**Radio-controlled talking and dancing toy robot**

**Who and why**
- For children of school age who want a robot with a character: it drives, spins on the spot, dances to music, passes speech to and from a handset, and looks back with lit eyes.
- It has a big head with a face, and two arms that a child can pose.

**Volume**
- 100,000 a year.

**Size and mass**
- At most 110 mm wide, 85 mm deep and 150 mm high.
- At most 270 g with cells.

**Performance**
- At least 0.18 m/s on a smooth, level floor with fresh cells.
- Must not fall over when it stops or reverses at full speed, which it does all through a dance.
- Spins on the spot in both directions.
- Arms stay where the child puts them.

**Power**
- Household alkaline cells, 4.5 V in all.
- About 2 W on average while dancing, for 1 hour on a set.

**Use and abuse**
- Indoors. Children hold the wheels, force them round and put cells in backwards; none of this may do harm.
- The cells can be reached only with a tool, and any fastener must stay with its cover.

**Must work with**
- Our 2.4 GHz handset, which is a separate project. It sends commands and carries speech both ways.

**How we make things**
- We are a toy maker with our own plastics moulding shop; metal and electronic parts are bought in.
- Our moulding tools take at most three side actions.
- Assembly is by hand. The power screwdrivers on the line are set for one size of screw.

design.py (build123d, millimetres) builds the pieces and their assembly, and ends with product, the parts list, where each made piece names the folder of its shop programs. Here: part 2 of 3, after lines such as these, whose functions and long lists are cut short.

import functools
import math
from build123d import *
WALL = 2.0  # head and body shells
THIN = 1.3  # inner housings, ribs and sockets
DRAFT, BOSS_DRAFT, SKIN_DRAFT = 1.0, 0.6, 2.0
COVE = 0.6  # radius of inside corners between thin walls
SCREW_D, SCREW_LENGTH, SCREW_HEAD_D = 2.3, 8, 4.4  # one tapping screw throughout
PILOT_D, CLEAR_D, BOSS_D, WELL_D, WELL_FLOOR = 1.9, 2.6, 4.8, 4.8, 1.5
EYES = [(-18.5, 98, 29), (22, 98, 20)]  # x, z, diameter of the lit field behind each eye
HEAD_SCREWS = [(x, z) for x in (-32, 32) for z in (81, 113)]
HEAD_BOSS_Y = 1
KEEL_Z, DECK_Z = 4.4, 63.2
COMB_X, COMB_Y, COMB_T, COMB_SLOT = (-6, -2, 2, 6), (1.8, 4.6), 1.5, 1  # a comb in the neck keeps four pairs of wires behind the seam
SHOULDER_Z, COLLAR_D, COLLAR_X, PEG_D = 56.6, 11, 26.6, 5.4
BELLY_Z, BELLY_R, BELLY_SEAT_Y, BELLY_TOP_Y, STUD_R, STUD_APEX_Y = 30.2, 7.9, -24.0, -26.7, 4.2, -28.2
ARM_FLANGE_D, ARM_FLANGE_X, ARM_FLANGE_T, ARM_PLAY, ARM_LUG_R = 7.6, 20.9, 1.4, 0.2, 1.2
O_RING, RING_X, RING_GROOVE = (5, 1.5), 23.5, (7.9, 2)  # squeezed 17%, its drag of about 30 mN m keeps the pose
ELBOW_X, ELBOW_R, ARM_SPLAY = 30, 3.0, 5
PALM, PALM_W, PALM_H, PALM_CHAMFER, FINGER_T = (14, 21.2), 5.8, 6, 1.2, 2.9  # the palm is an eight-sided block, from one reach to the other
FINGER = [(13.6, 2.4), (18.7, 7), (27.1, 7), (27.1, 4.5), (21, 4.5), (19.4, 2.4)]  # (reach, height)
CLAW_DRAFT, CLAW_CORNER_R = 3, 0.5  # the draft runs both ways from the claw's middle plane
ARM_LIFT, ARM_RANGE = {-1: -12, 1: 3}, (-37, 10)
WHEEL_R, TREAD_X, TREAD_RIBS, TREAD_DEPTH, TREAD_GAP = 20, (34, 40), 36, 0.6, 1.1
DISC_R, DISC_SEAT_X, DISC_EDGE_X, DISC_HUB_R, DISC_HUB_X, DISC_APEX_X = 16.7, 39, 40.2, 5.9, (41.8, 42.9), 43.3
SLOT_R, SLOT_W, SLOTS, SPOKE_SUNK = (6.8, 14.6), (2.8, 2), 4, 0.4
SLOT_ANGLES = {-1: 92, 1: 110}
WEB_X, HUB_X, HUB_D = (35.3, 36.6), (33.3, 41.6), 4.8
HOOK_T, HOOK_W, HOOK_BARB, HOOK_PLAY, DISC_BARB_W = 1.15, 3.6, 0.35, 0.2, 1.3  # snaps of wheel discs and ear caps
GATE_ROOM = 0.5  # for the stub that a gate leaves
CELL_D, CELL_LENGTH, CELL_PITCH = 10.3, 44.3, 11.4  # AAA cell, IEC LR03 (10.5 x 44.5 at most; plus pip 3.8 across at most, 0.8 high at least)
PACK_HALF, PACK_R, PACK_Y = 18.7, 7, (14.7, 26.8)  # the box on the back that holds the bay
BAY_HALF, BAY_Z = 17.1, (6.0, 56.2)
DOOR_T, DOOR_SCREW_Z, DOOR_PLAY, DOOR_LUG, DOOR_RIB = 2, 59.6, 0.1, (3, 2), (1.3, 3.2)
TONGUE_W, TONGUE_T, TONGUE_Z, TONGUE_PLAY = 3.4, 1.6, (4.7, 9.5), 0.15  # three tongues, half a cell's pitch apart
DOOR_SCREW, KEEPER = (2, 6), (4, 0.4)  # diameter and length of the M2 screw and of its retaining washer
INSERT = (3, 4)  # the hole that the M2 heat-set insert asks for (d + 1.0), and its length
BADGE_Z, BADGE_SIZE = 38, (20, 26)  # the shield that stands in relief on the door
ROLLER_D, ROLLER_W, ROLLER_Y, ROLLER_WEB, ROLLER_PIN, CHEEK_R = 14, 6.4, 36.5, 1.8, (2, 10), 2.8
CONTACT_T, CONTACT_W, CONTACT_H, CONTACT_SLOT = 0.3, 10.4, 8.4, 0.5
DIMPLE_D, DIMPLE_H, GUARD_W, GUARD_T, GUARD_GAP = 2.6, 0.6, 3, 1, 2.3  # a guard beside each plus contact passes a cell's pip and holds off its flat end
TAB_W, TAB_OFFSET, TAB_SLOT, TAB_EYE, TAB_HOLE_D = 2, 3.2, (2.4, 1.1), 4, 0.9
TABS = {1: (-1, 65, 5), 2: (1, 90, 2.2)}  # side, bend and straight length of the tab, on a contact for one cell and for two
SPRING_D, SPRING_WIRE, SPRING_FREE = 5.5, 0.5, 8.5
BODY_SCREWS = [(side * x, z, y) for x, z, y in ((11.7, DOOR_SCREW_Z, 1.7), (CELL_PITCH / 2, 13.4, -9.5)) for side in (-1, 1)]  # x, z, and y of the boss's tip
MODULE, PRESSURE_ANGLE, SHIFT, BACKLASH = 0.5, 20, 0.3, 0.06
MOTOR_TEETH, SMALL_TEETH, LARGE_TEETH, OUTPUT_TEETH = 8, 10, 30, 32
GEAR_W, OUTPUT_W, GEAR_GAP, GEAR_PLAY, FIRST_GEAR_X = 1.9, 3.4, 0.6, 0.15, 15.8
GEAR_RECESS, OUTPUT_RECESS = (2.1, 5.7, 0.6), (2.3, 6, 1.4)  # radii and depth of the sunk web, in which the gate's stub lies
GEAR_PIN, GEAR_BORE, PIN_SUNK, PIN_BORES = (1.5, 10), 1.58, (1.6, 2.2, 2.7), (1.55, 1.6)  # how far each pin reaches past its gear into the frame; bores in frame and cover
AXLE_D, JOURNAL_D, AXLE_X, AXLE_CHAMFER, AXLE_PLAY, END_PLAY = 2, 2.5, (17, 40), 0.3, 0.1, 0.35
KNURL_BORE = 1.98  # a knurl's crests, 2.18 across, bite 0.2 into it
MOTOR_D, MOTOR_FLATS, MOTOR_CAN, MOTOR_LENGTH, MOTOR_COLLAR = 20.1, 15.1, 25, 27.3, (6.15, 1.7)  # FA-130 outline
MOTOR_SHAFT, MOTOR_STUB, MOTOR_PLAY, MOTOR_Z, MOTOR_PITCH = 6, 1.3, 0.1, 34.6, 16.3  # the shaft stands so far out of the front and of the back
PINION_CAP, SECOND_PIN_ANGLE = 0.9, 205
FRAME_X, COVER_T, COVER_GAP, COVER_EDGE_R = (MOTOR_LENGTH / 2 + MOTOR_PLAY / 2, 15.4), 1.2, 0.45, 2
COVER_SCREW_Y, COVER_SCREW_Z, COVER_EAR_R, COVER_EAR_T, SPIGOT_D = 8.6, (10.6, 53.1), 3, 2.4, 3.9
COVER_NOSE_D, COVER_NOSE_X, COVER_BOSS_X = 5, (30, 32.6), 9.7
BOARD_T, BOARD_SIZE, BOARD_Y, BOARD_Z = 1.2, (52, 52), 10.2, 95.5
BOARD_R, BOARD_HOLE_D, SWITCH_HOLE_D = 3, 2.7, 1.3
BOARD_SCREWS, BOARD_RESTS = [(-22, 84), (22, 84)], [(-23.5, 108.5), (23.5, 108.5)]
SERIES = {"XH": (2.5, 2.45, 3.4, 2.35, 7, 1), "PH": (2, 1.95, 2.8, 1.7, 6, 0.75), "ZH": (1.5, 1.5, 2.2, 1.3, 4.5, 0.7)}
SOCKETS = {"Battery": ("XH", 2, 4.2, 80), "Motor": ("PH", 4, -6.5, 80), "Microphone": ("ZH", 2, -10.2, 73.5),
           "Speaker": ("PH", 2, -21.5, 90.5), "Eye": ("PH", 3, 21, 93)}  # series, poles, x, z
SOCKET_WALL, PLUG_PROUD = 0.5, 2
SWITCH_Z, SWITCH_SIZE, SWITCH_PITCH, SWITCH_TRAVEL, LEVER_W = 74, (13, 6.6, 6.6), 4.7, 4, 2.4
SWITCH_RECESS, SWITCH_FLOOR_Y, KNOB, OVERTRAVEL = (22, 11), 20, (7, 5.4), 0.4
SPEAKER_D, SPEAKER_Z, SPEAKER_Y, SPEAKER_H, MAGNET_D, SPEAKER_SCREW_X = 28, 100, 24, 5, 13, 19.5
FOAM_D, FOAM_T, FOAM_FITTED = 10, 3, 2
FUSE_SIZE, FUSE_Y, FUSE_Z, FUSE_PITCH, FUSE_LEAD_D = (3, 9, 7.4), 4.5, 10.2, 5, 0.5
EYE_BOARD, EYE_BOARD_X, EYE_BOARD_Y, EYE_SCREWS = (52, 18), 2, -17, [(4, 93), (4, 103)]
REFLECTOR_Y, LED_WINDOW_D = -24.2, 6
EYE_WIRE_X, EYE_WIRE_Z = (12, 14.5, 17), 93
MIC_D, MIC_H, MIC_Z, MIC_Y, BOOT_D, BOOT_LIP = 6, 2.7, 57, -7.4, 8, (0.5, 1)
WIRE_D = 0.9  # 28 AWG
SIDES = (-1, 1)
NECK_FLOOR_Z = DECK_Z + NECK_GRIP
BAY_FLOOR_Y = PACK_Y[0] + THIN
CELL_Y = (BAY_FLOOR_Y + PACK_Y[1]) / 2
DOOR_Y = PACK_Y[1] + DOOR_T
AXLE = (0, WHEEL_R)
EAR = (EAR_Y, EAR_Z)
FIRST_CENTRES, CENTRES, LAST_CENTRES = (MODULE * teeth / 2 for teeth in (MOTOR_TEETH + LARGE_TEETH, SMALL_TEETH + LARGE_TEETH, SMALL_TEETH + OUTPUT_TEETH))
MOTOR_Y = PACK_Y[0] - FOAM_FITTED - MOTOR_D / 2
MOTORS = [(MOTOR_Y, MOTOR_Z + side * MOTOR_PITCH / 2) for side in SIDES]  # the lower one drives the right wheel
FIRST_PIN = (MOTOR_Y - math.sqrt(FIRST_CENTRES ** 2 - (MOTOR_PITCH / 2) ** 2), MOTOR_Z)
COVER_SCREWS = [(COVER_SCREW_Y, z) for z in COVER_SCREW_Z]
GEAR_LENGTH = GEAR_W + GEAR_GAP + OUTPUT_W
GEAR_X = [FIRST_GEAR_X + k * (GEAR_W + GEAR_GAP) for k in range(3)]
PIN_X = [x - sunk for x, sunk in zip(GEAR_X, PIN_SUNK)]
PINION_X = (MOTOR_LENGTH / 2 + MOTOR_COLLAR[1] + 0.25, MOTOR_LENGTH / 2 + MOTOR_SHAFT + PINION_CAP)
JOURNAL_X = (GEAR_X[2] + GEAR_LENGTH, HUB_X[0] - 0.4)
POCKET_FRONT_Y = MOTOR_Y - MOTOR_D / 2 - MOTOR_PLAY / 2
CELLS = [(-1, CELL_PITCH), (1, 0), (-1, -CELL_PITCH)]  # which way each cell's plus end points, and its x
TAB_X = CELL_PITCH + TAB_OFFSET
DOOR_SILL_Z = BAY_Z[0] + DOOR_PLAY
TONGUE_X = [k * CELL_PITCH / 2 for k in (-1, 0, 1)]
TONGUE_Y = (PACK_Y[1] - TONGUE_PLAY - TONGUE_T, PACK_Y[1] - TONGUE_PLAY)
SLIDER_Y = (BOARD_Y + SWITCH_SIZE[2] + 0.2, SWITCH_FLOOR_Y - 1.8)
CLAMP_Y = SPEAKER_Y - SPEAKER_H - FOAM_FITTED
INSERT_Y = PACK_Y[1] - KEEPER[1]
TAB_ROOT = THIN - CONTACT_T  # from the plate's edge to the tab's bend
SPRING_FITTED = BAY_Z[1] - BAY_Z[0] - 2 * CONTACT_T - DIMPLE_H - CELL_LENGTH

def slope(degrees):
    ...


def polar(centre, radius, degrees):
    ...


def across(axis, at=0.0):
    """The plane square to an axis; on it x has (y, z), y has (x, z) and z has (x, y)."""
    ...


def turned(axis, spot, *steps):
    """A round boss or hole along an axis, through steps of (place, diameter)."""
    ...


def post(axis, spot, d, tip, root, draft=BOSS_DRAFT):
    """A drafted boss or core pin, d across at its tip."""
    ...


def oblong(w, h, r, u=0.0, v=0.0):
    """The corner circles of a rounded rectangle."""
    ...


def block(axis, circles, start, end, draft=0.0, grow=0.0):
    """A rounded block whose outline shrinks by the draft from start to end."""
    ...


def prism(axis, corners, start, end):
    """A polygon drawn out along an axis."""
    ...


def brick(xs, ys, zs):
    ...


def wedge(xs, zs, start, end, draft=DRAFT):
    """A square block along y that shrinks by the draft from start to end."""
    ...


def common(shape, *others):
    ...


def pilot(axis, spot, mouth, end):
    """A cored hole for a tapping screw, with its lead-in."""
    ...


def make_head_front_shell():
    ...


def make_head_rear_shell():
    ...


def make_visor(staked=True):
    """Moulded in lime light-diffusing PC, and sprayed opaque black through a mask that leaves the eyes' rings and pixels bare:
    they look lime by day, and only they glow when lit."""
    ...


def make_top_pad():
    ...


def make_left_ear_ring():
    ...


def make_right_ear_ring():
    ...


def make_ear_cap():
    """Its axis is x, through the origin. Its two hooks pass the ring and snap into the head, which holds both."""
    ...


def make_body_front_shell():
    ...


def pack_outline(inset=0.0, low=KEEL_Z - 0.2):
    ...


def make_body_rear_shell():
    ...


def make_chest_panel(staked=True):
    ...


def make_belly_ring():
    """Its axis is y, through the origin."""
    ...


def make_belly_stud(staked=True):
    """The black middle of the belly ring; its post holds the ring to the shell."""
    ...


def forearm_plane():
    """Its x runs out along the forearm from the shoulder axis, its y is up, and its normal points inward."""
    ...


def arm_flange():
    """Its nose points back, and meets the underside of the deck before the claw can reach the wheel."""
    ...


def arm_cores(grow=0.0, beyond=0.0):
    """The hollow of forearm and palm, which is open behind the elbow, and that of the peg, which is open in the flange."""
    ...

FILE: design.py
def make_arm():
    """Its x runs out along the forearm, and its z inward, square to the claw. The arm is its own mirror image, and serves both sides."""
    with BuildPart() as shoulder:
        add([arm_flange(), post("x", (0, 0), PEG_D, ELBOW_X, ARM_FLANGE_X, 0)])
        with BuildSketch(across("x", ELBOW_X)):
            Circle(PEG_D / 2)
        revolve(axis=Axis((ELBOW_X, -ELBOW_R, 0), (0, 0, -1)), revolution_arc=90 - ARM_SPLAY)
    with BuildPart() as arm:
        with BuildSketch(across("x", ELBOW_R)):
            Circle(PEG_D / 2)
        extrude(amount=PALM[0] + 1 - ELBOW_R)
        add(forearm_plane().location.inverse() * shoulder.part)
        with BuildPart() as palm:
            with BuildSketch():
                with Locations((sum(PALM) / 2, 0)):
                    Rectangle(PALM[1] - PALM[0], PALM_H)
            extrude(amount=PALM_W / 2, taper=CLAW_DRAFT)
            chamfer(palm.faces().sort_by(Axis.Z)[-1].edges().sort_by(Axis.Y)[::3], PALM_CHAMFER)
            mirror(about=Plane.XY)
        with BuildPart():
            with BuildSketch() as fingers:
                Polygon(*[(reach, -h) for reach, h in FINGER], *FINGER[::-1], align=None)
                fillet(fingers.vertices().filter_by(lambda corner: abs(corner.Y) > PALM_H / 2), CLAW_CORNER_R)
            extrude(amount=FINGER_T / 2, taper=CLAW_DRAFT)
            mirror(about=Plane.XY)
        add(arm_cores(), mode=Mode.SUBTRACT)
    return arm.part


def make_friction_ring():
    """An O-ring as sold; it is stretched over the arm's flange."""
    with BuildPart() as o_ring:
        Torus(sum(O_RING) / 2, O_RING[1] / 2)
    return o_ring.part


def disc_slot(inset=0.0, short=0.0):
    (inner, outer), (wide, narrow) = SLOT_R, SLOT_W
    return [(inner + inset, inset - wide / 2), (outer - short, inset - narrow / 2), (outer - short, narrow / 2 - inset), (inner + inset, wide / 2 - inset)]


def disc_dome(inset=0.0):
    """A smooth, shallow dome, and on it a button with a rounded shoulder."""
    (foot, top), hub = (x - inset for x in DISC_HUB_X), DISC_HUB_R - inset * 0.7
    with BuildPart() as dome:
        with BuildSketch(Plane.XZ):
            with BuildLine():
                Polyline((0, DISC_APEX_X - inset), (0, 30), (DISC_R, 30), (DISC_R, DISC_EDGE_X - inset))
                ThreePointArc((DISC_R, DISC_EDGE_X - inset), (11.4, 41.25 - inset), (hub, foot))
                crown = TangentArc((0, DISC_APEX_X - inset), (hub - 1.5, top), tangent=(1, 0))
                TangentArc(crown @ 1, (hub, foot), tangent=crown % 1)
            make_face()
        revolve(axis=Axis.Z)
    return dome.part


def make_wheel():
    """Its axis is z, which points away from the robot's middle."""
    (inner, outer), base = TREAD_X, WHEEL_R - TREAD_DEPTH
    with BuildPart() as spokes:
        with BuildSketch(across("z", WEB_X[1])):
            with PolarLocations(0, SLOTS):
                Polygon(*disc_slot(0.1, HOOK_BARB + 0.3), align=None)
        extrude(amount=6, taper=BOSS_DRAFT)
        add(disc_dome(SPOKE_SUNK), mode=Mode.INTERSECT)
    with BuildPart() as gussets:  # they brace the hub, and rise as far as the disc allows
        with BuildSketch(across("z", WEB_X[1])):
            for angle, reach in ((0, SLOT_R[0] + 1), (180 / SLOTS, SLOT_R[1])):
                with PolarLocations((reach + HUB_D / 2 - 0.5) / 2, SLOTS, angle):
                    Rectangle(reach - HUB_D / 2 + 0.5, THIN)
        extrude(amount=HUB_X[1] - WEB_X[1] - 0.4, taper=BOSS_DRAFT)
        add(disc_dome(1.4), mode=Mode.INTERSECT)
    with BuildPart() as wheel:
        with BuildSketch(Plane.XZ) as section:
            Polygon((0, HUB_X[0]), (HUB_D / 2, HUB_X[0]), (HUB_D / 2, WEB_X[0]), (base - 1.9, WEB_X[0]), (base - 1.8, inner), (WHEEL_R - 0.5, inner), (WHEEL_R, inner + 0.5),
                    (WHEEL_R - 0.06, outer - 0.9), (WHEEL_R - 1, outer), (DISC_R + 0.15, outer), (DISC_R + 0.1, WEB_X[1]), (HUB_D / 2, WEB_X[1]), (HUB_D / 2 - 0.1, HUB_X[1]), (0, HUB_X[1]), align=None)
            fillet(section.vertices().filter_by(lambda corner: WEB_X[0] - 0.1 < corner.Y < WEB_X[1] + 0.1), COVE)
        revolve(axis=Axis.Z)
        with BuildSketch(across("z", inner)):
            with PolarLocations(base + 1, TREAD_RIBS, 180 / TREAD_RIBS):
                Trapezoid(TREAD_GAP + 1.2, 2, 73, rotation=90)
        extrude(amount=outer - inner, taper=-BOSS_DRAFT, mode=Mode.SUBTRACT)
        add([spokes.part, gussets.part])
        with BuildSketch(across("z", WEB_X[1])):  # ribs that the disc rests on
            with PolarLocations((DISC_R + HUB_D / 2) / 2, SLOTS, 180 / SLOTS):
                Rectangle(DISC_R - HUB_D / 2 + 1, 1)
        extrude(amount=DISC_SEAT_X - WEB_X[1])
        with BuildSketch(across("z", WEB_X[0])):
            with PolarLocations((SLOT_R[1] + DISC_R - 0.2) / 2, SLOTS):
                Rectangle(DISC_R - 0.2 - SLOT_R[1], HOOK_W + 0.3)
        extrude(amount=WEB_X[1] - WEB_X[0] + COVE, mode=Mode.SUBTRACT)
        add(turned("z", (0, 0), (HUB_X[0], AXLE_D + 0.5), (HUB_X[0] + 0.4, KNURL_BORE), (AXLE_X[1], KNURL_BORE)), mode=Mode.SUBTRACT)
    return wheel.part


def make_wheel_disc():
    """Each hook stands at the end of a slot, through which the mould forms its barb."""
    root, catch = SLOT_R[1], WEB_X[0] - HOOK_PLAY
    with BuildPart() as disc:
        add(disc_dome())
        add([disc_dome(1.2), brick((-20, 20), (-20, 20), (29, DISC_SEAT_X))], mode=Mode.SUBTRACT)
        with BuildSketch(across("z", DISC_SEAT_X)):
            with PolarLocations(0, SLOTS):
                Polygon(*disc_slot(), align=None)
        extrude(amount=5, mode=Mode.SUBTRACT)
        split(bisect_by=across("x", DISC_R + 0.1 - GATE_ROOM), keep=Keep.BOTTOM)  # a flat for the gate
        arm = prism("y", [(root, catch - 1.2), (root + HOOK_T, catch - 1.2), (root + HOOK_T + 0.1, DISC_EDGE_X - 0.1), (root, DISC_EDGE_X - 0.1)], -HOOK_W, HOOK_W)
        arm = common(arm, block("z", oblong(2 * HOOK_W, HOOK_W, 0.2, root), DISC_EDGE_X, catch - 1.3, DRAFT))
        barb = prism("y", [(root + 0.1, catch - 1.2), (root + 0.1, catch), (root - HOOK_BARB, catch), (root - HOOK_BARB, catch - 0.3)], -DISC_BARB_W / 2, DISC_BARB_W / 2)
        with PolarLocations(0, SLOTS):
            add(arm + barb)
    return disc.part


def make_battery_door():
    """Three tongues go through the sill, and the door swings shut about its lower edge. Two ribs between the cells stiffen it
    and lead the tail's load up to two lugs under the bay's top wall."""
    inner, sill, lintel, roller = PACK_Y[1], DOOR_SILL_Z, BAY_Z[1] - DOOR_PLAY, (ROLLER_Y, ROLLER_D / 2)
    with BuildPart() as housing:
        add(block("y", oblong(ROLLER_PIN[1] + 0.2, 34, 3), inner + 0.5, ROLLER_Y + 7, BOSS_DRAFT))
        add(block("y", oblong(ROLLER_W + 0.4, 30.6, 1.4), inner, ROLLER_Y + 8, -BOSS_DRAFT), mode=Mode.SUBTRACT)
        add(block("x", [(DOOR_Y + 0.8, sill + 3.2, 3), (*roller, CHEEK_R), (ROLLER_Y - 3, 15, 3), (DOOR_Y + 0.8, 15, 3)], -8, 8), mode=Mode.INTERSECT)
    with BuildPart() as door:
        add(block("y", pack_outline(0.22, sill), inner, DOOR_Y, DRAFT))
        fillet(door.faces().sort_by(Axis.Y)[-1].edges(), 0.8)
        with BuildSketch(across("y", DOOR_Y)):
            with Locations((0, BADGE_Z)):
                Ellipse(BADGE_SIZE[0] / 2, BADGE_SIZE[1] / 2)
        extrude(amount=-0.5)
        with BuildSketch(across("y", DOOR_Y)):
            with Locations((0, BADGE_Z)):
                Polygon((-2.8, -14), (2.8, -14), (1.6, -11), (1.6, 11), (3.6, 14), (-3.6, 14), (-1.6, 11), (-1.6, -11), align=None)
                SlotOverall(BADGE_SIZE[0] + 4, 1.2)
        extrude(amount=-1)
        with BuildSketch(across("y", DOOR_Y + 1)):
            with Locations((0, BADGE_Z)), GridLocations(8.4, 7.6, 2, 2):
                Circle(2)
        extrude(amount=1.2, mode=Mode.SUBTRACT)
        add(housing.part)
        (wide, deep), (front, back), (tip, top) = DOOR_LUG, TONGUE_Y, TONGUE_Z  # tongues, ribs and lugs
        add(brick((TONGUE_X[0] - TONGUE_W / 2, TONGUE_X[-1] + TONGUE_W / 2), (front, inner), (sill, top)))
        for x in TONGUE_X:
            with BuildSketch(across("x", x)):
                Polygon((back, sill), (front, sill), (front, tip + 0.7), (front + 0.5, tip), (back, tip), align=None)
            extrude(amount=TONGUE_W / 2, both=True)
        for x in (side * CELL_PITCH / 2 for side in SIDES):
            add(wedge((x - DOOR_RIB[0] / 2, x + DOOR_RIB[0] / 2), (sill + 0.8, lintel - 1), inner, inner - DOOR_RIB[1]))
            with BuildSketch(across("x", x)):
                Polygon((inner, lintel), (inner - deep + 0.4, lintel), (inner - deep, lintel - 0.4), (inner - deep, lintel - deep), (inner, lintel - deep), align=None)
            extrude(amount=wide / 2, both=True)
        add([post("y", (0, DOOR_SCREW_Z), DOOR_SCREW[0] + 0.4, inner, DOOR_Y, 0), post("x", roller, KNURL_BORE, -6, 6, 0)], mode=Mode.SUBTRACT)
    return door.part


# The drives

def pins():
    """Where the three gear pins stand: each is one centre distance from the next, and the last from the axle."""
    second = polar(FIRST_PIN, CENTRES, SECOND_PIN_ANGLE)
    span = math.dist(second, AXLE)
    corner = math.degrees(math.acos((CENTRES ** 2 + span ** 2 - LAST_CENTRES ** 2) / (2 * CENTRES * span)))
    return [FIRST_PIN, second, polar(second, CENTRES, bearing(second, AXLE) - corner)]


def bearing(a, b):
    return math.degrees(math.atan2(b[1] - a[1], b[0] - a[0]))


def tip_radius(teeth):
    return MODULE * (teeth / 2 + 1 + (SHIFT if teeth < 17 else -SHIFT))


def gear_face(teeth):
    """Involute teeth with fully rounded roots, the first along x. Pinions are shifted out and wheels in; the backlash comes off the wheels."""
    pressure, tip = math.radians(PRESSURE_ANGLE), tip_radius(teeth)
    shift, thinned = (SHIFT, 0) if teeth < 17 else (-SHIFT, BACKLASH / MODULE)
    base, root = MODULE * teeth / 2 * math.cos(pressure), tip - 2.25 * MODULE
    foot = max(base, root + 0.6 * MODULE)

    def half_angle(r):
        roll = math.acos(base / r)
        return math.degrees((math.pi / 2 + 2 * shift * math.tan(pressure) - thinned) / teeth + math.tan(pressure) - pressure - math.tan(roll) + roll)

    edges, pitch = [], 360 / teeth
    for k in range(teeth):
        up, down = ([polar((0, 0), r, k * pitch + way * half_angle(r)) for r in (foot, foot + 0.45 * (tip - foot), tip)] for way in SIDES)
        edges += [Edge.make_three_point_arc(*up), Edge.make_line(up[2], down[2]), Edge.make_three_point_arc(*down[::-1]),
                  Edge.make_three_point_arc(down[0], polar((0, 0), root, (k + 0.5) * pitch), polar((0, 0), foot, (k + 1) * pitch - half_angle(foot)))]
    return Face(Wire(edges))


def sunk_web(recess, face, way):
    """A ring-shaped recess in a gear's face, between hub and rim."""
    hub, rim, depth = recess
    with BuildPart() as web:
        with BuildSketch(Plane.XZ):
            Polygon((hub, face), (hub + 0.2, face + way * depth), (rim - 0.2, face + way * depth), (rim, face), align=None)
        revolve(axis=Axis.Z)
    return web.part


def make_motor_pinion():
    """Its bore is blind: it is pressed on until the shaft's end stops it."""
    length = PINION_X[1] - PINION_X[0]
    with BuildPart() as pinion:
        extrude(gear_face(MOTOR_TEETH), length, (0, 0, 1))
        add(turned("z", (0, 0), (0, AXLE_D + 0.15), (0.3, KNURL_BORE), (length - PINION_CAP, KNURL_BORE)), mode=Mode.SUBTRACT)
    return pinion.part


def make_middle_gear():
    """The same gear runs on all three pins."""
    with BuildPart() as gear:
        extrude(gear_face(LARGE_TEETH), GEAR_W, (0, 0, 1))
        extrude(gear_face(SMALL_TEETH), GEAR_LENGTH, (0, 0, 1))
        add([turned("z", (0, 0), (0, GEAR_BORE + 0.4), (0.3, GEAR_BORE), (GEAR_LENGTH, GEAR_BORE)), sunk_web(GEAR_RECESS, 0, 1)], mode=Mode.SUBTRACT)
    return gear.part


def make_output_gear():
    """It is pressed on up to the axle's shoulder."""
    hub = GEAR_LENGTH - OUTPUT_W
    with BuildPart() as gear:
        extrude(gear_face(OUTPUT_TEETH).translate((0, 0, hub)), OUTPUT_W, (0, 0, 1))
        add(post("z", (0, 0), 4.2, 0, hub))
        add([turned("z", (0, 0), (0, KNURL_BORE), (GEAR_LENGTH - 0.3, KNURL_BORE), (GEAR_LENGTH, AXLE_D + 0.15)), sunk_web(OUTPUT_RECESS, GEAR_LENGTH, -1)], mode=Mode.SUBTRACT)
    return gear.part


def make_pin(d, length, lead_in):
    with BuildPart() as pin:
        Cylinder(d / 2, length, align=(Align.CENTER, Align.CENTER, Align.MIN))
        chamfer(pin.edges().filter_by(GeomType.CIRCLE), lead_in)
    return pin.part


def axle_steps():
    """Places along the half axle, with its diameter there. The knurl under the wheel passes the bore of the thicker journal."""
    length, (shoulder, end) = AXLE_X[1] - AXLE_X[0], (x - AXLE_X[0] for x in JOURNAL_X)
    return [(0, AXLE_D - 2 * AXLE_CHAMFER), (AXLE_CHAMFER, AXLE_D), (shoulder, AXLE_D), (shoulder, JOURNAL_D), (end - 0.4, JOURNAL_D), (end, AXLE_D),
            (length - AXLE_CHAMFER, AXLE_D), (length, AXLE_D - 2 * AXLE_CHAMFER)]


def make_half_axle():
    """Quenched and tempered, and knurled under the output gear and under the wheel. The knurls are left plain here"""
    with BuildPart() as axle:
        add(turned("z", (0, 0), *axle_steps()))
    return axle.part


def make_roller_pin():
    """Knurled at the end that goes in last."""
    return make_pin(*ROLLER_PIN, AXLE_CHAMFER)


def chamber():
    """The circles that the gears of one side sweep, with their running gap."""
    _, second, third = pins()
    teeth = ((third, LARGE_TEETH), (AXLE, OUTPUT_TEETH), (MOTORS[1], MOTOR_TEETH), (second, LARGE_TEETH))
    return [(*spot, tip_radius(count) + COVER_GAP) for spot, count in teeth]


def pocket(low, high, grow=0.0):
    """The room of the motors whose axes lie from low to high; it opens toward the back."""
    r, rear, half = 3.5, 16, (MOTOR_FLATS + MOTOR_PLAY) / 2
    front, flare = POCKET_FRONT_Y + r, (rear - POCKET_FRONT_Y) * slope(BOSS_DRAFT)
    return block("x", [(front, low - half + r, r), (rear, low - half + r - flare, r), (rear, high + half - r + flare, r), (front, high + half - r, r)], -15, 15, grow=grow)


def frame_rear_side():
    """All that the frame's rear slide reaches."""
    return pocket(MOTORS[0][1], MOTORS[1][1], THIN / 2) + brick((-15, 15), (COVER_SCREW_Y, 30), (0, 70))


def make_gear_frame():
    (inner, outer), (lower, upper) = FRAME_X, (z for _, z in MOTORS)
    third, _, _, second = chamber()
    plate = [(*third[:2], third[2] + COVER_T), *((*spot, COVER_EAR_R) for spot in COVER_SCREWS), (POCKET_FRONT_Y + 4, upper + 3.6, 5.6), (*second[:2], second[2] + COVER_T)]
    widest = inner + (COVER_SCREW_Y - POCKET_FRONT_Y) * slope(BOSS_DRAFT)
    with BuildPart() as ahead:  # the room between the two plates, round the cradle
        add(wedge((-widest, widest), (0, 70), COVER_SCREW_Y, -24, -BOSS_DRAFT))
        add(pocket(lower, upper, THIN), mode=Mode.SUBTRACT)
        fillet(ahead.edges(Select.NEW).filter_by(lambda e: e.center().Y < COVER_SCREW_Y - 1), COVE)
    with BuildPart() as cradle:
        add(common(pocket(lower, upper, THIN), brick((-14.5, 14.5), (-20, COVER_SCREW_Y), (0, 70))))
        add([pocket(z, z) for z in (lower, upper)], mode=Mode.SUBTRACT)
        add(brick((-15, 15), (MOTOR_Y + 3.5, 20), (lower, upper)), mode=Mode.SUBTRACT)
    with BuildPart() as frame:
        add(block("x", plate, -outer, outer))
        add(common(wedge((-inner, inner), (0, 70), POCKET_FRONT_Y, 16, -BOSS_DRAFT), frame_rear_side()), mode=Mode.SUBTRACT)
        add(ahead.part, mode=Mode.SUBTRACT)
        add(cradle.part)
        for side, motor in zip(SIDES, MOTORS):
            add([turned("x", spot, (side * COVER_BOSS_X, BOSS_D), (side * outer, BOSS_D), (side * outer, SPIGOT_D), (side * (outer + 0.6), SPIGOT_D - 0.04), (side * (outer + 0.9), SPIGOT_D - 0.5)) for spot in COVER_SCREWS])
            add([post("x", spot, 3.6, side * (x - GEAR_PLAY), side * outer) for spot, x in zip(pins(), GEAR_X)])
            add(post("x", AXLE, 4.2, side * (GEAR_X[2] - GEAR_PLAY), side * outer))
            add([socket_hole(spot, PIN_BORES[0], side * (x - GEAR_PLAY), side * end) for spot, x, end in zip(pins(), GEAR_X, PIN_X)], mode=Mode.SUBTRACT)
            add(socket_hole(AXLE, AXLE_D + AXLE_PLAY, side * (GEAR_X[2] - GEAR_PLAY), side * (AXLE_X[0] - END_PLAY)), mode=Mode.SUBTRACT)
            add([pilot("x", spot, side * (outer + 0.9), side * (COVER_BOSS_X - 0.4)) for spot in COVER_SCREWS], mode=Mode.SUBTRACT)
            for way, r in ((side, (MOTOR_COLLAR[0] + MOTOR_PLAY) / 2), (-side, AXLE_D / 2 + 0.6)):  # slots for the motor's collar, and for the stub of its shaft
                add(block("x", [(*motor, r), (16, motor[1], r + 0.15)], way * 13, way * outer), mode=Mode.SUBTRACT)
    return frame.part


def socket_hole(spot, d, mouth, end):
    """A hole along x for a pin or axle, with its lead-in."""
    return turned("x", spot, (mouth, d + 0.5), (mouth + math.copysign(0.3, end - mouth), d), (end, d))


def cover_rooms(grow=0.0):
    """The cover's two depths: over the whole train, and over its last two pinions and the output gear."""
    third, axle, _, second = chamber()
    small = tip_radius(SMALL_TEETH) + COVER_GAP
    rooms = ((chamber(), GEAR_W, 0), ([(*third[:2], small), axle, (*second[:2], small)], GEAR_LENGTH, 0.12))
    return [block("x", circles, FRAME_X[1], GEAR_X[2] + length + COVER_GAP + grow, BOSS_DRAFT, grow - shy) for circles, length, shy in rooms]


@functools.cache
def make_left_gear_cover():
    face, floors = FRAME_X[1], [x + GEAR_LENGTH + GEAR_PLAY for x in GEAR_X]
    ends, roofs = [x + GEAR_PIN[1] + END_PLAY for x in PIN_X], [room.bounding_box().max.X for room in cover_rooms()]
    with BuildPart() as cover:
        add([room.fillet(COVER_EDGE_R, room.faces().sort_by(Axis.X)[-1].edges()) for room in cover_rooms(COVER_T)])
        add([block("x", [(*spot, COVER_EAR_R), (*root, r)], face, face + COVER_EAR_T) for spot, root, r in zip(COVER_SCREWS, (AXLE, MOTORS[1]), (6, 3.9))])
        add([post("x", spot, 3.6, ends[k] + 0.9, roof) for k, spot, roof in zip((0, 1, 2), pins(), (roofs[0], roofs[1], roofs[1]))])
        add(turned("x", AXLE, (floors[2], 7.1), (COVER_NOSE_X[0], 7), (COVER_NOSE_X[0], COVER_NOSE_D), (COVER_NOSE_X[1], COVER_NOSE_D)))
        add([room.fillet(COVE, room.faces().sort_by(Axis.X)[-1].edges()) for room in cover_rooms()], mode=Mode.SUBTRACT)
        add([post("x", spot, 3.6, floor, roof + 0.5) for spot, floor, roof in zip(pins(), floors, (roofs[0], roofs[1], roofs[1]))])
        add(post("x", AXLE, 4.4, floors[2], roofs[1] + 0.5))
        add([socket_hole(spot, PIN_BORES[1], floor, end) for spot, floor, end in zip(pins(), floors, ends)], mode=Mode.SUBTRACT)
        add(socket_hole(AXLE, JOURNAL_D + AXLE_PLAY, floors[2], COVER_NOSE_X[1]), mode=Mode.SUBTRACT)
        add([turned("x", spot, (face, SPIGOT_D + 0.1), (face + 1, SPIGOT_D + 0.1), (face + 1, CLEAR_D), (face + COVER_EAR_T, CLEAR_D)) for spot in COVER_SCREWS], mode=Mode.SUBTRACT)
    return cover.part


def make_right_gear_cover():
    with BuildPart() as cover:
        add(make_left_gear_cover())
        mirror(about=Plane.YZ, mode=Mode.REPLACE)
    return cover.part


def make_motor_can():
    """130-size motor; the shaft is along z from the front face, and the two terminals stand on the end cap. Its capacitors aren't drawn"""
    with BuildPart() as can:
        with BuildSketch():
            Circle(MOTOR_D / 2)
            Rectangle(MOTOR_D, MOTOR_FLATS, mode=Mode.INTERSECT)
        extrude(amount=-MOTOR_CAN)
        add([post("z", (0, 0), 10, -MOTOR_LENGTH, -MOTOR_CAN, 0), post("z", (0, 0), *MOTOR_COLLAR, 0, 0)])
        add([brick((6.4, 8.2), (y - 0.15, y + 0.15), (-MOTOR_CAN - 1.8, -MOTOR_CAN)) for y in (-2.5, 2.5)])
        add(post("z", (0, 0), AXLE_D + 0.06, -MOTOR_LENGTH, 2, 0), mode=Mode.SUBTRACT)
    return can.part


def make_motor_rotor():
    """The shaft, whose end is knurled for the pinion. The armature is counted with the can"""
    with BuildPart() as rotor:
        add(turned("z", (0, 0), (-MOTOR_STUB - MOTOR_LENGTH, AXLE_D), (MOTOR_SHAFT - 0.2, AXLE_D), (MOTOR_SHAFT, AXLE_D - 0.4)))
    return rotor.part


def make_tail_roller():
    """A sunk web between hub and rim keeps its walls even and takes the gate's stub; only the hub can touch the cheeks"""
    r, half, hub = ROLLER_D / 2, ROLLER_W / 2, ROLLER_PIN[0] / 2 + 0.1
    with BuildPart() as roller:
        with BuildSketch(Plane.XZ):
            with BuildLine():
                Polyline((r - 0.6, half - GATE_ROOM), (r - 1.9, half - GATE_ROOM), (r - 2, ROLLER_WEB / 2), (hub + 1.3, ROLLER_WEB / 2), (hub + 1.2, half), (hub, half), (hub, 0))
                TangentArc((r, 0), (r - 0.6, half - GATE_ROOM), tangent=(0, 1))
                mirror(about=Plane.XZ)
            make_face()
        revolve(axis=Axis.Z)
    return roller.part


# The supply and the electrics

def tab_u(cells):
    """Where a contact's tab stands along it: next to the bay's side wall, in the open."""
    return TABS[cells][0] * (CELL_PITCH * (cells - 1) / 2 + TAB_OFFSET)


def along_flat_tab(cells, straight):
    """How far from the plate's edge a point of the tab's straight part lies while the tab is flat."""
    return TAB_ROOT + math.radians(TABS[cells][1]) * 1.5 * CONTACT_T + straight


def along_lug(straight, off=0.0):
    """(y, z) on an end contact of a point on its solder lug's outer face, or so far off it."""
    angle = TABS[1][1]
    return polar(polar((-TAB_ROOT, 2 * CONTACT_T), 2 * CONTACT_T + off, 270 - angle), straight, 180 - angle)


def dimples(cells):
    return [(CELL_PITCH * (k - (cells - 1) / 2), CELL_Y - BAY_FLOOR_Y) for k in range(cells)]


def contact_outline(cells, tab_length):
    """A contact plate for one or two cells, laid flat."""
    half = (CONTACT_W + CELL_PITCH * (cells - 1)) / 2
    leg = [(u + tab_u(cells), v) for u, v in ((-TAB_W / 2, 0), (-TAB_W / 2, -tab_length), (TAB_W / 2, -tab_length), (TAB_W / 2, 0))]
    return [(half, 0), (half, CONTACT_H), (-half, CONTACT_H), (-half, 0), *leg]


def contact(cells, bent):
    """A dimple meets a cell's pip or centres a spring. The tab passes the bay's floor and is then bent over behind it;
    on an end contact it is a solder lug, which stands clear of the plastic."""
    _, angle, straight = TABS[cells]
    with BuildPart() as plate:
        with BuildSketch() as outline:
            Polygon(*contact_outline(cells, TAB_ROOT if bent else along_flat_tab(cells, straight)), align=None)
            fillet(outline.vertices().filter_by(lambda corner: not bent or corner.Y > -TAB_ROOT / 2), CONTACT_T / 2)
        extrude(amount=CONTACT_T)
        for foot, mode in ((CONTACT_T, Mode.ADD), (0, Mode.SUBTRACT)):
            add([turned("z", spot, (foot, DIMPLE_D + 2 * DIMPLE_H), (foot + DIMPLE_H, DIMPLE_D)) for spot in dimples(cells)], mode=mode)
        eye = Plane((tab_u(cells), -along_flat_tab(cells, TAB_EYE), 0))
        if bent:
            root, hinge = plate.faces().sort_by(Axis.Y)[0], Axis((0, -TAB_ROOT, 2 * CONTACT_T), (-1, 0, 0))
            revolve(root, hinge, angle)
            extrude(root.rotate(hinge, angle), straight)
            eye = Plane((tab_u(cells), *along_lug(TAB_EYE)), z_dir=(0, *polar((0, 0), 1, 90 - angle)))
        if cells == 1:
            add(Solid.make_cylinder(TAB_HOLE_D / 2, CONTACT_T, eye), mode=Mode.SUBTRACT)
    return plate.part


def make_bridge_contact(bent=True):
    return contact(2, bent)


def make_end_contact(bent=True):
    return contact(1, bent)

def make_fuse():
    """A radial polymer fuse. Its lower lead is bent over to the plus contact's lug, and the upper one comes with the red wire on it."""
    wide, long, high = FUSE_SIZE
    low, (lug_y, lug_z) = FUSE_Z - FUSE_PITCH / 2, along_lug(TAB_EYE, FUSE_LEAD_D / 2)
    y, z = BAY_FLOOR_Y + lug_y, BAY_Z[0] + lug_z
    with BuildPart() as fuse:
        add(block("x", oblong(long, high, 1.5, FUSE_Y, FUSE_Z), -wide / 2, wide / 2))
        add(post("y", (0, low + FUSE_PITCH), FUSE_LEAD_D, FUSE_Y, y, 0))
        with BuildLine() as lead:
            FilletPolyline((0, FUSE_Y, low), (0, y, low), (5 - TAB_X, y, low), (2.5 - TAB_X, y, z), (-TAB_X - TAB_W / 2, y, z), radius=1)
        with BuildSketch(across("y", FUSE_Y)):
            with Locations((0, low)):
                Circle(FUSE_LEAD_D / 2)
        sweep(path=lead.line)
    return fuse.part


def make_contact_spring():
    with BuildPart() as spring:
        with BuildSketch():
            Circle(SPRING_D / 2)
            Circle(SPRING_D / 2 - SPRING_WIRE, mode=Mode.SUBTRACT)
        extrude(amount=SPRING_FITTED)
    return spring.part


def make_cell():
    with BuildPart() as cell:
        add(turned("z", (0, 0), (0, 9.5), (0.5, CELL_D), (42.6, CELL_D), (43.1, 9.5), (43.1, 3.7), (CELL_LENGTH, 3.7)))
    return cell.part


def socket_pins(name):
    """Where a socket's pins stand, as (x, z) of the robot."""
    series, poles, x, z = SOCKETS[name]
    return [(x + SERIES[series][0] * (k - (poles - 1) / 2), z) for k in range(poles)]


def bare_board(size, centre, holes):
    """Its parts stand on +z, which looks forward; holes are (x, z, diameter) of the robot."""
    with BuildPart() as board:
        with BuildSketch():
            RectangleRounded(*size, BOARD_R)
            for x, z, d in holes:
                with Locations((x - centre[0], z - centre[1])):
                    Circle(d / 2, mode=Mode.SUBTRACT)
        extrude(amount=BOARD_T)
    return board.part


def make_main_board():
    holes = [(*spot, BOARD_HOLE_D) for spot in BOARD_SCREWS] + [(k * SWITCH_PITCH, SWITCH_Z, SWITCH_HOLE_D) for k in (-1, 0, 1)]
    return bare_board(BOARD_SIZE, (0, BOARD_Z), holes + [(*spot, SERIES[series][-1]) for name, (series, *_) in SOCKETS.items() for spot in socket_pins(name)])


def make_eye_board():
    return bare_board(EYE_BOARD, (EYE_BOARD_X, EYES[0][1]), [(*spot, BOARD_HOLE_D) for spot in EYE_SCREWS] + [(x, EYE_WIRE_Z, 1) for x in EYE_WIRE_X])


def make_socket(name):
    """JST top-entry header, with its key slot."""
    series, poles, *_ = SOCKETS[name]
    pitch, beyond, below, above, high, hole = SERIES[series]
    half = (poles - 1) * pitch / 2
    with BuildPart() as socket:
        add(brick((-half - beyond, half + beyond), (-below, above), (0, high)))
        add([brick([side * (half + beyond - SOCKET_WALL) for side in SIDES], (SOCKET_WALL - below, above - SOCKET_WALL), (1.5, high)),
             brick((-half - 0.2, half + 0.2), (0, above), (2, high))], mode=Mode.SUBTRACT)
        add([post("z", (k * pitch - half, 0), hole - 0.05, -3.4, 0, 0) for k in range(poles)])
    return socket.part


def make_plug(name):
    """JST crimp housing, as it sits in its header, which grips it."""
    series, poles, *_ = SOCKETS[name]
    pitch, beyond, below, above, high, _ = SERIES[series]
    half, wall = (poles - 1) * pitch / 2, SOCKET_WALL - 0.02
    with BuildPart() as plug:
        add([brick([side * (half + beyond - wall) for side in SIDES], (wall - below, above - wall), (1.5, high)), brick((-half - 0.1, half + 0.1), (0, above), (2.2, high))])
        add(brick([side * (half + beyond - 0.05) for side in SIDES], (-below, above), (high, high + PLUG_PROUD)))
    return plug.part


def make_switch_body():
    """It stands on the main board's back; y is measured from there."""
    long, wide, high = SWITCH_SIZE
    with BuildPart() as body:
        add(brick((-long / 2, long / 2), (0, high), (-wide / 2, wide / 2)))
        stroke = SWITCH_TRAVEL / 2
        add([brick((-stroke - 3.1, stroke + 3.1), (2, high - 0.6), (-2.55, 2.55)), brick((-stroke - LEVER_W / 2, stroke + LEVER_W / 2), (3, high), (-LEVER_W / 2 - 0.05, LEVER_W / 2 + 0.05))], mode=Mode.SUBTRACT)
        add([post("y", (k * SWITCH_PITCH, 0), SWITCH_HOLE_D - 0.1, -3, 0, 0) for k in (-1, 0, 1)])
    return body.part


def make_switch_lever():
    with BuildPart() as lever:
        add([brick((-3, 3), (2.05, SWITCH_SIZE[2] - 0.65), (-2.5, 2.5)), brick((-LEVER_W / 2, LEVER_W / 2), (3, SWITCH_SIZE[2] + 4), (-LEVER_W / 2, LEVER_W / 2))])
    return lever.part


def make_switch_slider():
    """Its plate hides the slot from inside, and its knob takes the switch's lever."""
    top = SWITCH_FLOOR_Y + 2.3
    with BuildPart() as slider:
        with BuildSketch(across("y", SLIDER_Y[1])):
            RectangleRounded(KNOB[0] + 2 * SWITCH_TRAVEL + 2, KNOB[1] + 2.6, 1)
        extrude(amount=SLIDER_Y[1] - SLIDER_Y[0])
        add(block("y", oblong(*KNOB, 0.6), SLIDER_Y[1], top, BOSS_DRAFT))
        with BuildSketch(across("y", top)):
            with GridLocations(2.1, 1, 3, 1):
                Rectangle(1, KNOB[1] - 1.4)
        extrude(amount=-0.4)
        add(wedge((-LEVER_W / 2 - 0.1, LEVER_W / 2 + 0.1), (-LEVER_W / 2 - 0.1, LEVER_W / 2 + 0.1), SLIDER_Y[0], top - 1.1, BOSS_DRAFT), mode=Mode.SUBTRACT)
    return slider.part


def make_speaker():
    """Its axis is y, through the origin; the two terminals lie on the basket, above the magnet."""
    with BuildPart() as speaker:
        add(turned("y", (0, 0), (SPEAKER_Y, SPEAKER_D), (SPEAKER_Y - 2, SPEAKER_D), (SPEAKER_Y - 2, SPEAKER_D - 4), (SPEAKER_Y - 3, MAGNET_D), (SPEAKER_Y - SPEAKER_H, MAGNET_D)))
        add(turned("y", (0, 0), (SPEAKER_Y, SPEAKER_D - 4), (SPEAKER_Y - 1.4, 10)), mode=Mode.SUBTRACT)
        add([brick((x - 1, x + 1), (SPEAKER_Y - 3.2, SPEAKER_Y - 2), (8.5, 11)) for x in (-3, 3)])
    return speaker.part


def make_speaker_clamp():
    with BuildPart() as clamp:
        with BuildSketch():
            SlotCenterToCenter(2 * SPEAKER_SCREW_X, 7)
            with GridLocations(2 * SPEAKER_SCREW_X, 1, 2, 1):
                Circle(CLEAR_D / 2, mode=Mode.SUBTRACT)
        extrude(amount=WELL_FLOOR)
        with BuildSketch(Plane.XY.offset(WELL_FLOOR)):
            with GridLocations(1, 4.6, 1, 2):
                Rectangle(2 * SPEAKER_SCREW_X - 7, THIN)
        extrude(amount=1.2)
    return clamp.part


def make_foam_pad():
    """As sold; on the speaker's magnet and behind each motor it is squeezed by a third."""
    with BuildPart() as pad:
        Cylinder(FOAM_D / 2, FOAM_T, align=(Align.CENTER, Align.CENTER, Align.MIN))
    return pad.part


def reflector_cups(grow):
    """The cone of light behind each eye."""
    return [turned("y", (x, z), (REFLECTOR_Y + grow / 2, d + grow * 2), (EYE_BOARD_Y, LED_WINDOW_D + grow * 4)) for x, z, d in EYES]


def make_eye_reflector():
    back = REFLECTOR_Y + 1.2
    with BuildPart() as reflector:
        add(block("y", [(x, z, d / 2 + 1.5) for x, z, d in EYES], REFLECTOR_Y, back))
        add(reflector_cups(1))
        add([post("y", spot, BOSS_D + 2.4, EYE_BOARD_Y, back) for spot in EYE_SCREWS])
        add(reflector_cups(0), mode=Mode.SUBTRACT)
        add([post("y", spot, BOSS_D + 0.2, EYE_BOARD_Y - THIN, REFLECTOR_Y) for spot in EYE_SCREWS], mode=Mode.SUBTRACT)
        add([post("y", spot, CLEAR_D, EYE_BOARD_Y, REFLECTOR_Y, 0) for spot in EYE_SCREWS], mode=Mode.SUBTRACT)
    return reflector.part


def make_microphone():
    """Its axis is y; it listens toward -y, and its two pads are on the back."""
    with BuildPart() as microphone:
        add(post("y", (0, 0), MIC_D, 0, MIC_H, 0))
        add([post("y", (x, 0), 1.2, MIC_H, MIC_H + 0.3, 0) for x in SIDES])
    return microphone.part


def make_microphone_boot():
    """As moulded; between its socket and the microphone it is squeezed by a quarter."""
    mouth, front = MIC_D / 2 - BOOT_LIP[0], -BOOT_LIP[1]
    with BuildPart() as boot:
        with BuildSketch():
            Polygon((mouth, front), (BOOT_D / 2 - 0.3, front), (BOOT_D / 2, front + 0.4), (BOOT_D / 2, MIC_H), (MIC_D / 2 - 0.15, MIC_H), (MIC_D / 2 - 0.15, 0), (mouth, 0), align=None)
        revolve(axis=Axis.Y)
    return boot.part


def make_screw(d=SCREW_D, length=SCREW_LENGTH, head=(SCREW_HEAD_D, 1.1, 2.9, 1.9), point=(0.5, 1.85)):
    """A pan-head screw with a cross recess; the shank points to -z."""
    head_d, rim, top_d, top = head
    with BuildPart() as screw:
        add(turned("z", (0, 0), (-length, point[0]), (point[1] - length, d), (0, d), (0, head_d), (rim, head_d), (top, top_d)))
        with BuildSketch(Plane.XY.offset(top)):
            Rectangle(d, 0.5)
            Rectangle(0.5, d)
        extrude(amount=-1, mode=Mode.SUBTRACT)
    return screw.part


def make_door_screw():
    return make_screw(*DOOR_SCREW, (4, 0.7, 2.4, 1.6), (1.5, 0.25))


def on_door_screw(d, length):
    with BuildPart() as sleeve:
        with BuildSketch():
            Circle(d / 2)
            Circle(DOOR_SCREW[0] / 2, mode=Mode.SUBTRACT)
        extrude(amount=-length)
    return sleeve.part


def make_door_insert():
    """Drawn at the size of its hole. Its knurl, which stands about 0.2 further out all round and melts into the wall, is left plain"""
    return on_door_screw(*INSERT)


def make_retaining_washer():
    """It grips the screw's thread behind the door, so that the screw stays with the door."""
    return on_door_screw(*KEEPER)


# Places

def on_axis(side, x, spot, angle=90):
    """The place of a piece whose z points outward along the robot's x, and whose own x stands at an angle in (y, z)."""
    return Plane((side * x, *spot), (0, *polar((0, 0), 1, angle)), (side, 0, 0)).location


def facing(way, x, y, z):
    """The place of a piece whose z points along the robot's y (1) or against it (-1)."""
    return Plane((x, y, z), (1, 0, 0), (0, way, 0)).location


def gear_angles(side):
    """How the output gear, the three compound gears and the pinion stand when their teeth mesh."""
    shafts, angles = [AXLE, *pins()[::-1], MOTORS[side > 0]], [SLOT_ANGLES[side]]
    for a, b, wheel_teeth, pinion_teeth in zip(shafts, shafts[1:], (OUTPUT_TEETH,) + (LARGE_TEETH,) * 3, (SMALL_TEETH,) * 3 + (MOTOR_TEETH,)):
        angles.append((bearing(b, a) + 180 / pinion_teeth - (angles[-1] - bearing(a, b)) * wheel_teeth / pinion_teeth) % 360)
    return angles


def arm_place(side):
    return Pos(0, 0, SHOULDER_Z) * Rot(-ARM_LIFT[side], 0, 0) * Rot(0, 90 - 90 * side, 0) * forearm_plane().location


def bay_end(way, x):
    """The place of a contact on the bay's bottom (1) or top (-1) wall; its z points at the cells."""
    return Plane((x, BAY_FLOOR_Y, BAY_Z[way < 0]), (way, 0, 0), (0, 0, way)).location


def spring_place(way, x):
    return bay_end(way, x) * Pos(0, CELL_Y - BAY_FLOOR_Y, CONTACT_T)


def socket_place(name):
    *_, x, z = SOCKETS[name]
    return facing(-1, x, BOARD_Y - BOARD_T, z)


def wire(colour, *way):
    return {"d": WIRE_D, "finish": f"{colour} plastic", "through": [["frame", list(spot), list(heading)] for spot, heading in way]}


def wiring():
    """Thirteen wires on five plugs: cells, motors and microphone each have a lead of their own through the neck, where a comb holds them.
    Their loops in the head let the plugs be reached while it is open. A drop of glue holds them in the comb and relieves each soldered end, and is left out"""
    up, down, ahead, behind = (0, 0, 1), (0, 0, -1), (0, -1, 0), (0, 1, 0)
    lane, lug = PACK_Y[0] - FOAM_FITTED / 2, along_lug(TAB_EYE)

    def mouth(name):
        return BOARD_Y - BOARD_T - SERIES[SOCKETS[name][0]][4] - PLUG_PROUD

    def to_neck(name, pin, slot, deep):
        """From a plug's pin round a loop, and down through one of the two places in a slot of the comb."""
        (x, z), y = socket_pins(name)[pin], COMB_Y[1] - (WIRE_D + 0.1) * (1.5 - deep)
        loop = ((0, 0, ahead), (-4, 4, up), (-4, 10, up), (-8, 14, ahead), (-12, 10, down))
        return [*(((x, mouth(name) + back, z + rise), heading) for back, rise, heading in loop), (((x + COMB_X[slot]) / 2, -7 + deep, 72 + deep), (0, 1, -0.4)),
                ((COMB_X[slot], y, NECK_FLOOR_Z - 0.5), down), ((COMB_X[slot], y, DECK_Z - WALL - 0.5), down)]

    def to_lane(x, z):
        """Over the gear frame, and down to z between the motors and the bay, beside the foam pads."""
        return [((x, 8.5, 55), (0, 1, -0.5)), ((x, lane, 50.5), down), ((x, lane, z), down)]

    def to_motor(x, side, lift):
        y, z = MOTORS[side > 0]
        tab_x = -side * (MOTOR_CAN + 1 - MOTOR_LENGTH / 2)
        return to_lane(x, z + lift + 3.5) + [((tab_x + side * 2.2, lane, z + lift), (-side, 0, 0)), ((tab_x, y + 8.2, z + lift), ahead)]

    wires = [wire("blue", *to_neck("Motor", 0, 0, 0), *to_motor(-7.2, 1, 2.5)), wire("white", *to_neck("Motor", 1, 0, 1), *to_motor(-6, 1, -2.5)),
             wire("green", *to_neck("Motor", 2, 3, 1), *to_motor(7, -1, -2.5)), wire("yellow", *to_neck("Motor", 3, 3, 0), *to_motor(8, -1, 2.5)),
             wire("red", *to_neck("Battery", 0, 2, 1), *to_lane(6, 23), ((0, lane - 1.5, 16.5), down), ((0, lane - 1.5, FUSE_Z + (FUSE_PITCH + FUSE_LEAD_D) / 2), down)),
             wire("black", *to_neck("Battery", 1, 2, 0), ((4, 7, 53.5), (0.5, 1, -0.2)), ((9, 12.4, 53.6), (1, 0.1, -0.1)),
                  ((TAB_X, BAY_FLOOR_Y + lug[0] - WIRE_D / 2, BAY_Z[1] - lug[1]), (1, 0, 0))),
             *(wire(colour, *to_neck("Microphone", k, 1, k), ((side, MIC_Y + MIC_H + 0.3, MIC_Z), ahead)) for k, (colour, side) in enumerate(zip(("orange", "grey"), SIDES)))]
    top = BOARD_Z + BOARD_SIZE[1] / 2
    for colour, (x, z), tab in zip(("red", "black"), socket_pins("Speaker"), (-3, 3)):
        y = mouth("Speaker")
        wires.append(wire(colour, ((x, y, z), ahead), ((x, y - 4, z + 4), up), ((x + 6, BOARD_Y - 5, top + 2), (0.3, 1, 0.3)),
                          ((tab, BOARD_Y + 4, top + 1), (0.2, 1, -0.8)), ((tab, SPEAKER_Y - 3.2, SPEAKER_Z + 9.8), behind)))
    for colour, (x, z), pad in zip(("red", "white", "blue"), socket_pins("Eye"), EYE_WIRE_X):
        y = mouth("Eye")
        wires.append(wire(colour, ((x, y, z), ahead), ((x, y - 4, z + 4), up), ((x - 2, y - 4, z + 20), up), (((x + pad) / 2, y - 8, z + 24), ahead),
                          ((pad, y - 12, z + 20), down), ((pad, y - 12, EYE_WIRE_Z + 4), down), ((pad, EYE_BOARD_Y + BOARD_T, EYE_WIRE_Z), ahead)))
    return wires


if __name__ == "__main__":
    wheel, disc, arm, ear_cap, axle = make_wheel(), make_wheel_disc(), make_arm(), make_ear_cap(), make_half_axle()
    pinion, middle_gear, output_gear, foam_pad = make_motor_pinion(), make_middle_gear(), make_output_gear(), make_foam_pad()
    can, rotor, gear_pin, screw, cell = make_motor_can(), make_motor_rotor(), make_pin(*GEAR_PIN, 0.15), make_screw(), make_cell()
    bridge, end_contact, spring, o_ring = make_bridge_contact(), make_end_contact(), make_contact_spring(), make_friction_ring()
    angles = {side: gear_angles(side) for side in SIDES}
    assembly = Compound(children=[
        Location() * make_body_rear_shell(),  # Body rear shell-1
        Location() * make_body_front_shell(),  # Body front shell-1
        Location() * make_chest_panel(),  # Chest panel-1
        Location((0, 0, BELLY_Z)) * make_belly_ring(),  # Belly ring-1
        Location((0, 0, BELLY_Z)) * make_belly_stud(),  # Belly stud-1
        Location() * make_battery_door(),  # Battery door-1
        on_axis(1, 0, (ROLLER_Y, ROLLER_D / 2)) * make_tail_roller(),  # Tail roller-1
        on_axis(1, -ROLLER_PIN[1] / 2, (ROLLER_Y, ROLLER_D / 2)) * make_roller_pin(),  # Roller pin-1
        facing(1, 0, DOOR_Y, DOOR_SCREW_Z) * make_door_screw(),  # Door screw-1
        facing(1, 0, PACK_Y[1], DOOR_SCREW_Z) * make_retaining_washer(),  # Retaining washer-1
        facing(1, 0, INSERT_Y, DOOR_SCREW_Z) * make_door_insert(),  # Door insert-1
        *[arm_place(side) * arm for side in SIDES],  # Arm
        *[on_axis(side, RING_X, (0, SHOULDER_Z)) * o_ring for side in SIDES],  # Friction ring
        *[on_axis(side, 0, AXLE, SLOT_ANGLES[side]) * wheel for side in SIDES],  # Wheel
        *[on_axis(side, 0, AXLE, SLOT_ANGLES[side]) * disc for side in SIDES],  # Wheel disc
        Location() * make_head_rear_shell(),  # Head rear shell-1
        Location() * make_head_front_shell(),  # Head front shell-1
        Location() * make_visor(),  # Visor-1
        Location() * make_top_pad(),  # Top pad-1
        Location() * make_right_ear_ring(),  # Right ear ring-1
        Location() * make_left_ear_ring(),  # Left ear ring-1
        *[Location((0, *EAR), (0, 90 - 90 * side, 0)) * ear_cap for side in SIDES],  # Ear cap
        Location() * make_gear_frame(),  # Gear frame-1
        Location() * make_right_gear_cover(),  # Right gear cover-1
        Location() * make_left_gear_cover(),  # Left gear cover-1
        *[on_axis(side, MOTOR_LENGTH / 2, spot, 0) * can for side, spot in zip(SIDES, MOTORS)],  # Motor can
        *[on_axis(side, MOTOR_LENGTH / 2, spot, 0) * rotor for side, spot in zip(SIDES, MOTORS)],  # Motor rotor
        *[on_axis(side, PINION_X[0], spot, angles[side][4]) * pinion for side, spot in zip(SIDES, MOTORS)],  # Motor pinion
        *[on_axis(side, GEAR_X[k], pins()[k], angles[side][3 - k]) * middle_gear for k in range(3) for side in SIDES],  # Middle gear
        *[on_axis(side, GEAR_X[2], AXLE, angles[side][0]) * output_gear for side in SIDES],  # Output gear
        *[on_axis(side, AXLE_X[0], AXLE) * axle for side in SIDES],  # Half axle
        *[on_axis(side, x, spot) * gear_pin for side in SIDES for x, spot in zip(PIN_X, pins())],  # Gear pin
        *[bay_end(way, way * CELL_PITCH / 2) * bridge for way in SIDES],  # Bridge contact
        *[bay_end(way, -way * CELL_PITCH) * end_contact for way in SIDES],  # End contact
        *[spring_place(way, x) * spring for way, x in CELLS],  # Contact spring
        *[spring_place(way, x) * Pos(0, 0, SPRING_FITTED) * cell for way, x in CELLS],  # Cell
        Location() * make_fuse(),  # Fuse-1
        facing(-1, 0, BOARD_Y, BOARD_Z) * make_main_board(),  # Main board-1
        socket_place("Battery") * make_socket("Battery"),  # Battery socket-1
        socket_place("Battery") * make_plug("Battery"),  # Battery plug-1
        socket_place("Motor") * make_socket("Motor"),  # Motor socket-1
        socket_place("Motor") * make_plug("Motor"),  # Motor plug-1
        socket_place("Microphone") * make_socket("Microphone"),  # Microphone socket-1
        socket_place("Microphone") * make_plug("Microphone"),  # Microphone plug-1
        socket_place("Speaker") * make_socket("Speaker"),  # Speaker socket-1
        socket_place("Speaker") * make_plug("Speaker"),  # Speaker plug-1
        socket_place("Eye") * make_socket("Eye"),  # Eye socket-1
        socket_place("Eye") * make_plug("Eye"),  # Eye plug-1
        Location((0, BOARD_Y, SWITCH_Z)) * make_switch_body(),  # Switch body-1
        Location((-SWITCH_TRAVEL / 2, BOARD_Y, SWITCH_Z)) * make_switch_lever(),  # Switch lever-1
        Location((-SWITCH_TRAVEL / 2, 0, SWITCH_Z)) * make_switch_slider(),  # Switch slider-1
        Location((0, 0, SPEAKER_Z)) * make_speaker(),  # Speaker-1
        facing(-1, 0, CLAMP_Y, SPEAKER_Z) * make_speaker_clamp(),  # Speaker clamp-1
        facing(1, 0, CLAMP_Y, SPEAKER_Z) * foam_pad,  # Foam pad-1
        *[facing(-1, 0, PACK_Y[0], z) * foam_pad for _, z in MOTORS],  # Foam pad
        Location() * make_eye_reflector(),  # Eye reflector-1
        facing(-1, EYE_BOARD_X, EYE_BOARD_Y + BOARD_T, EYES[0][1]) * make_eye_board(),  # Eye board-1
        Location((0, MIC_Y, MIC_Z)) * make_microphone(),  # Microphone-1
        Location((0, MIC_Y, MIC_Z)) * make_microphone_boot(),  # Microphone boot-1
        *[on_axis(side, FRAME_X[1] + COVER_EAR_T, spot) * screw for side in SIDES for spot in COVER_SCREWS],  # Screw
        *[facing(1, x, y + WELL_FLOOR, z) * screw for x, z, y in BODY_SCREWS],  # Screw
        *[facing(1, x, HEAD_BOSS_Y + WELL_FLOOR, z) * screw for x, z in HEAD_SCREWS],  # Screw
        *[facing(-1, x, BOARD_Y - BOARD_T, z) * screw for x, z in BOARD_SCREWS],  # Screw
        *[facing(-1, side * SPEAKER_SCREW_X, CLAMP_Y - WELL_FLOOR, SPEAKER_Z) * screw for side in SIDES],  # Screw
        *[facing(1, x, EYE_BOARD_Y + BOARD_T, z) * screw for x, z in EYE_SCREWS],  # Screw
    ])

    LIME, BLACK, IVORY, WHITE = "#b4dc0a plastic", "#121214 plastic", "#ece6d2 plastic", "white plastic"
    AHEAD, BEHIND, ABOVE, ACROSS = [0, -1, 0], [0, 1, 0], [0, 0, 1], [1, 0, 0]
    MOTOR = "130-size brushed DC motor 3-4.5 V, 8000 rpm at 0.5 mNm, with short knurled shaft (6 mm) and 100 nF suppression capacitors"
    SWITCH = "slide switch SPDT 2 A 30 V, 4 mm travel"
    AMPS = {"XH": 3, "PH": 2, "ZH": 1}
    HANDS = [(1, -1, "right"), (2, 1, "left")]

    def made(material, finish, *names, **more):
        return {name: {"folder": name.lower().replace(" ", "_"), "material": material, "finish": finish, **more} for name in names}

    def put(copies, way=None, travel=40):
        return {"put": [copies] if isinstance(copies, str) else copies, **({"from": way, "travel": travel} if way else {})}

    def group(name, *steps):
        return {"group": name, "steps": list(steps)}

    def screws(first, last):
        return [f"Screw-{k}" for k in range(first, last + 1)]

    def hinge(name, moves, spot, x=0, **more):
        return {"name": name, "type": "hinge", "on": "frame", "moves": moves, "at": [x, *spot], "axis": ACROSS, **more}

    def train(k, side, hand):
        """The shafts of one drive from the motor to the wheel: joint, axis, x, and the copy that carries its teeth."""
        return [(f"{hand} rotor", MOTORS[side > 0], side * PINION_X[0], f"Motor pinion-{k}"),
                *((f"{hand} {name} gear", spot, side * (x + GEAR_LENGTH / 2), copy)
                  for name, spot, x, copy in zip(("first", "second", "third"), pins(), GEAR_X, (f"Middle gear-{k + n}" for n in (0, 2, 4)))),
                (f"{hand} wheel", AXLE, side * COVER_NOSE_X[0], f"Output gear-{k}")]

    def train_steps(k, side, hand):
        out = [side, 0, 0]
        return [put([f"Gear pin-{3 * k - n}" for n in (2, 1, 0)], out, 12), *(put(copy, out, 14) for *_, copy in train(k, side, hand)[1:4]),
                put(f"@{hand} axle", out, 14), put(f"{hand.title()} gear cover-1", out, 28), put(screws(2 * k - 1, 2 * k), out, 20)]

    product = {
        "name": "Talking and dancing toy robot",
        "yearly": 100000,
        "pieces": {
            **made("ABS", LIME, "Head front shell", "Head rear shell", "Body front shell", "Body rear shell", "Battery door", "Ear cap", "Belly ring", "Wheel disc"),
            **made("ABS", BLACK, "Top pad", "Left ear ring", "Right ear ring", "Wheel", "Switch slider"),
            **made("ABS", BLACK, "Chest panel", "Belly stud", set=True),
            **made("PC", "#0b0b10 paint", "Visor", set=True),
            **made("ABS", WHITE, "Eye reflector", "Speaker clamp"),
            **made("ABS", "#d8d8d2 plastic", "Gear frame", "Left gear cover", "Right gear cover"),
            **made("acetal (POM)", IVORY, "Motor pinion", "Middle gear", "Output gear"),
            **made("acetal (POM)", BLACK, "Arm", "Tail roller"),
            **made("bolt steel 23MnB4", "nickel", "Half axle"),
            **made("cold-heading steel C10C", "nickel", "Roller pin"),
            **made("steel DC01", "nickel", "Bridge contact", "End contact", set=True),
            **made("spring steel", "nickel", "Contact spring"),
            **made("silicone", "black rubber", "Microphone boot"),
            **made("FR4", "green", "Main board", "Eye board"),
            "Motor can": {"bought": MOTOR, "material": "steel", "finish": "zinc steel", "grams": 16},
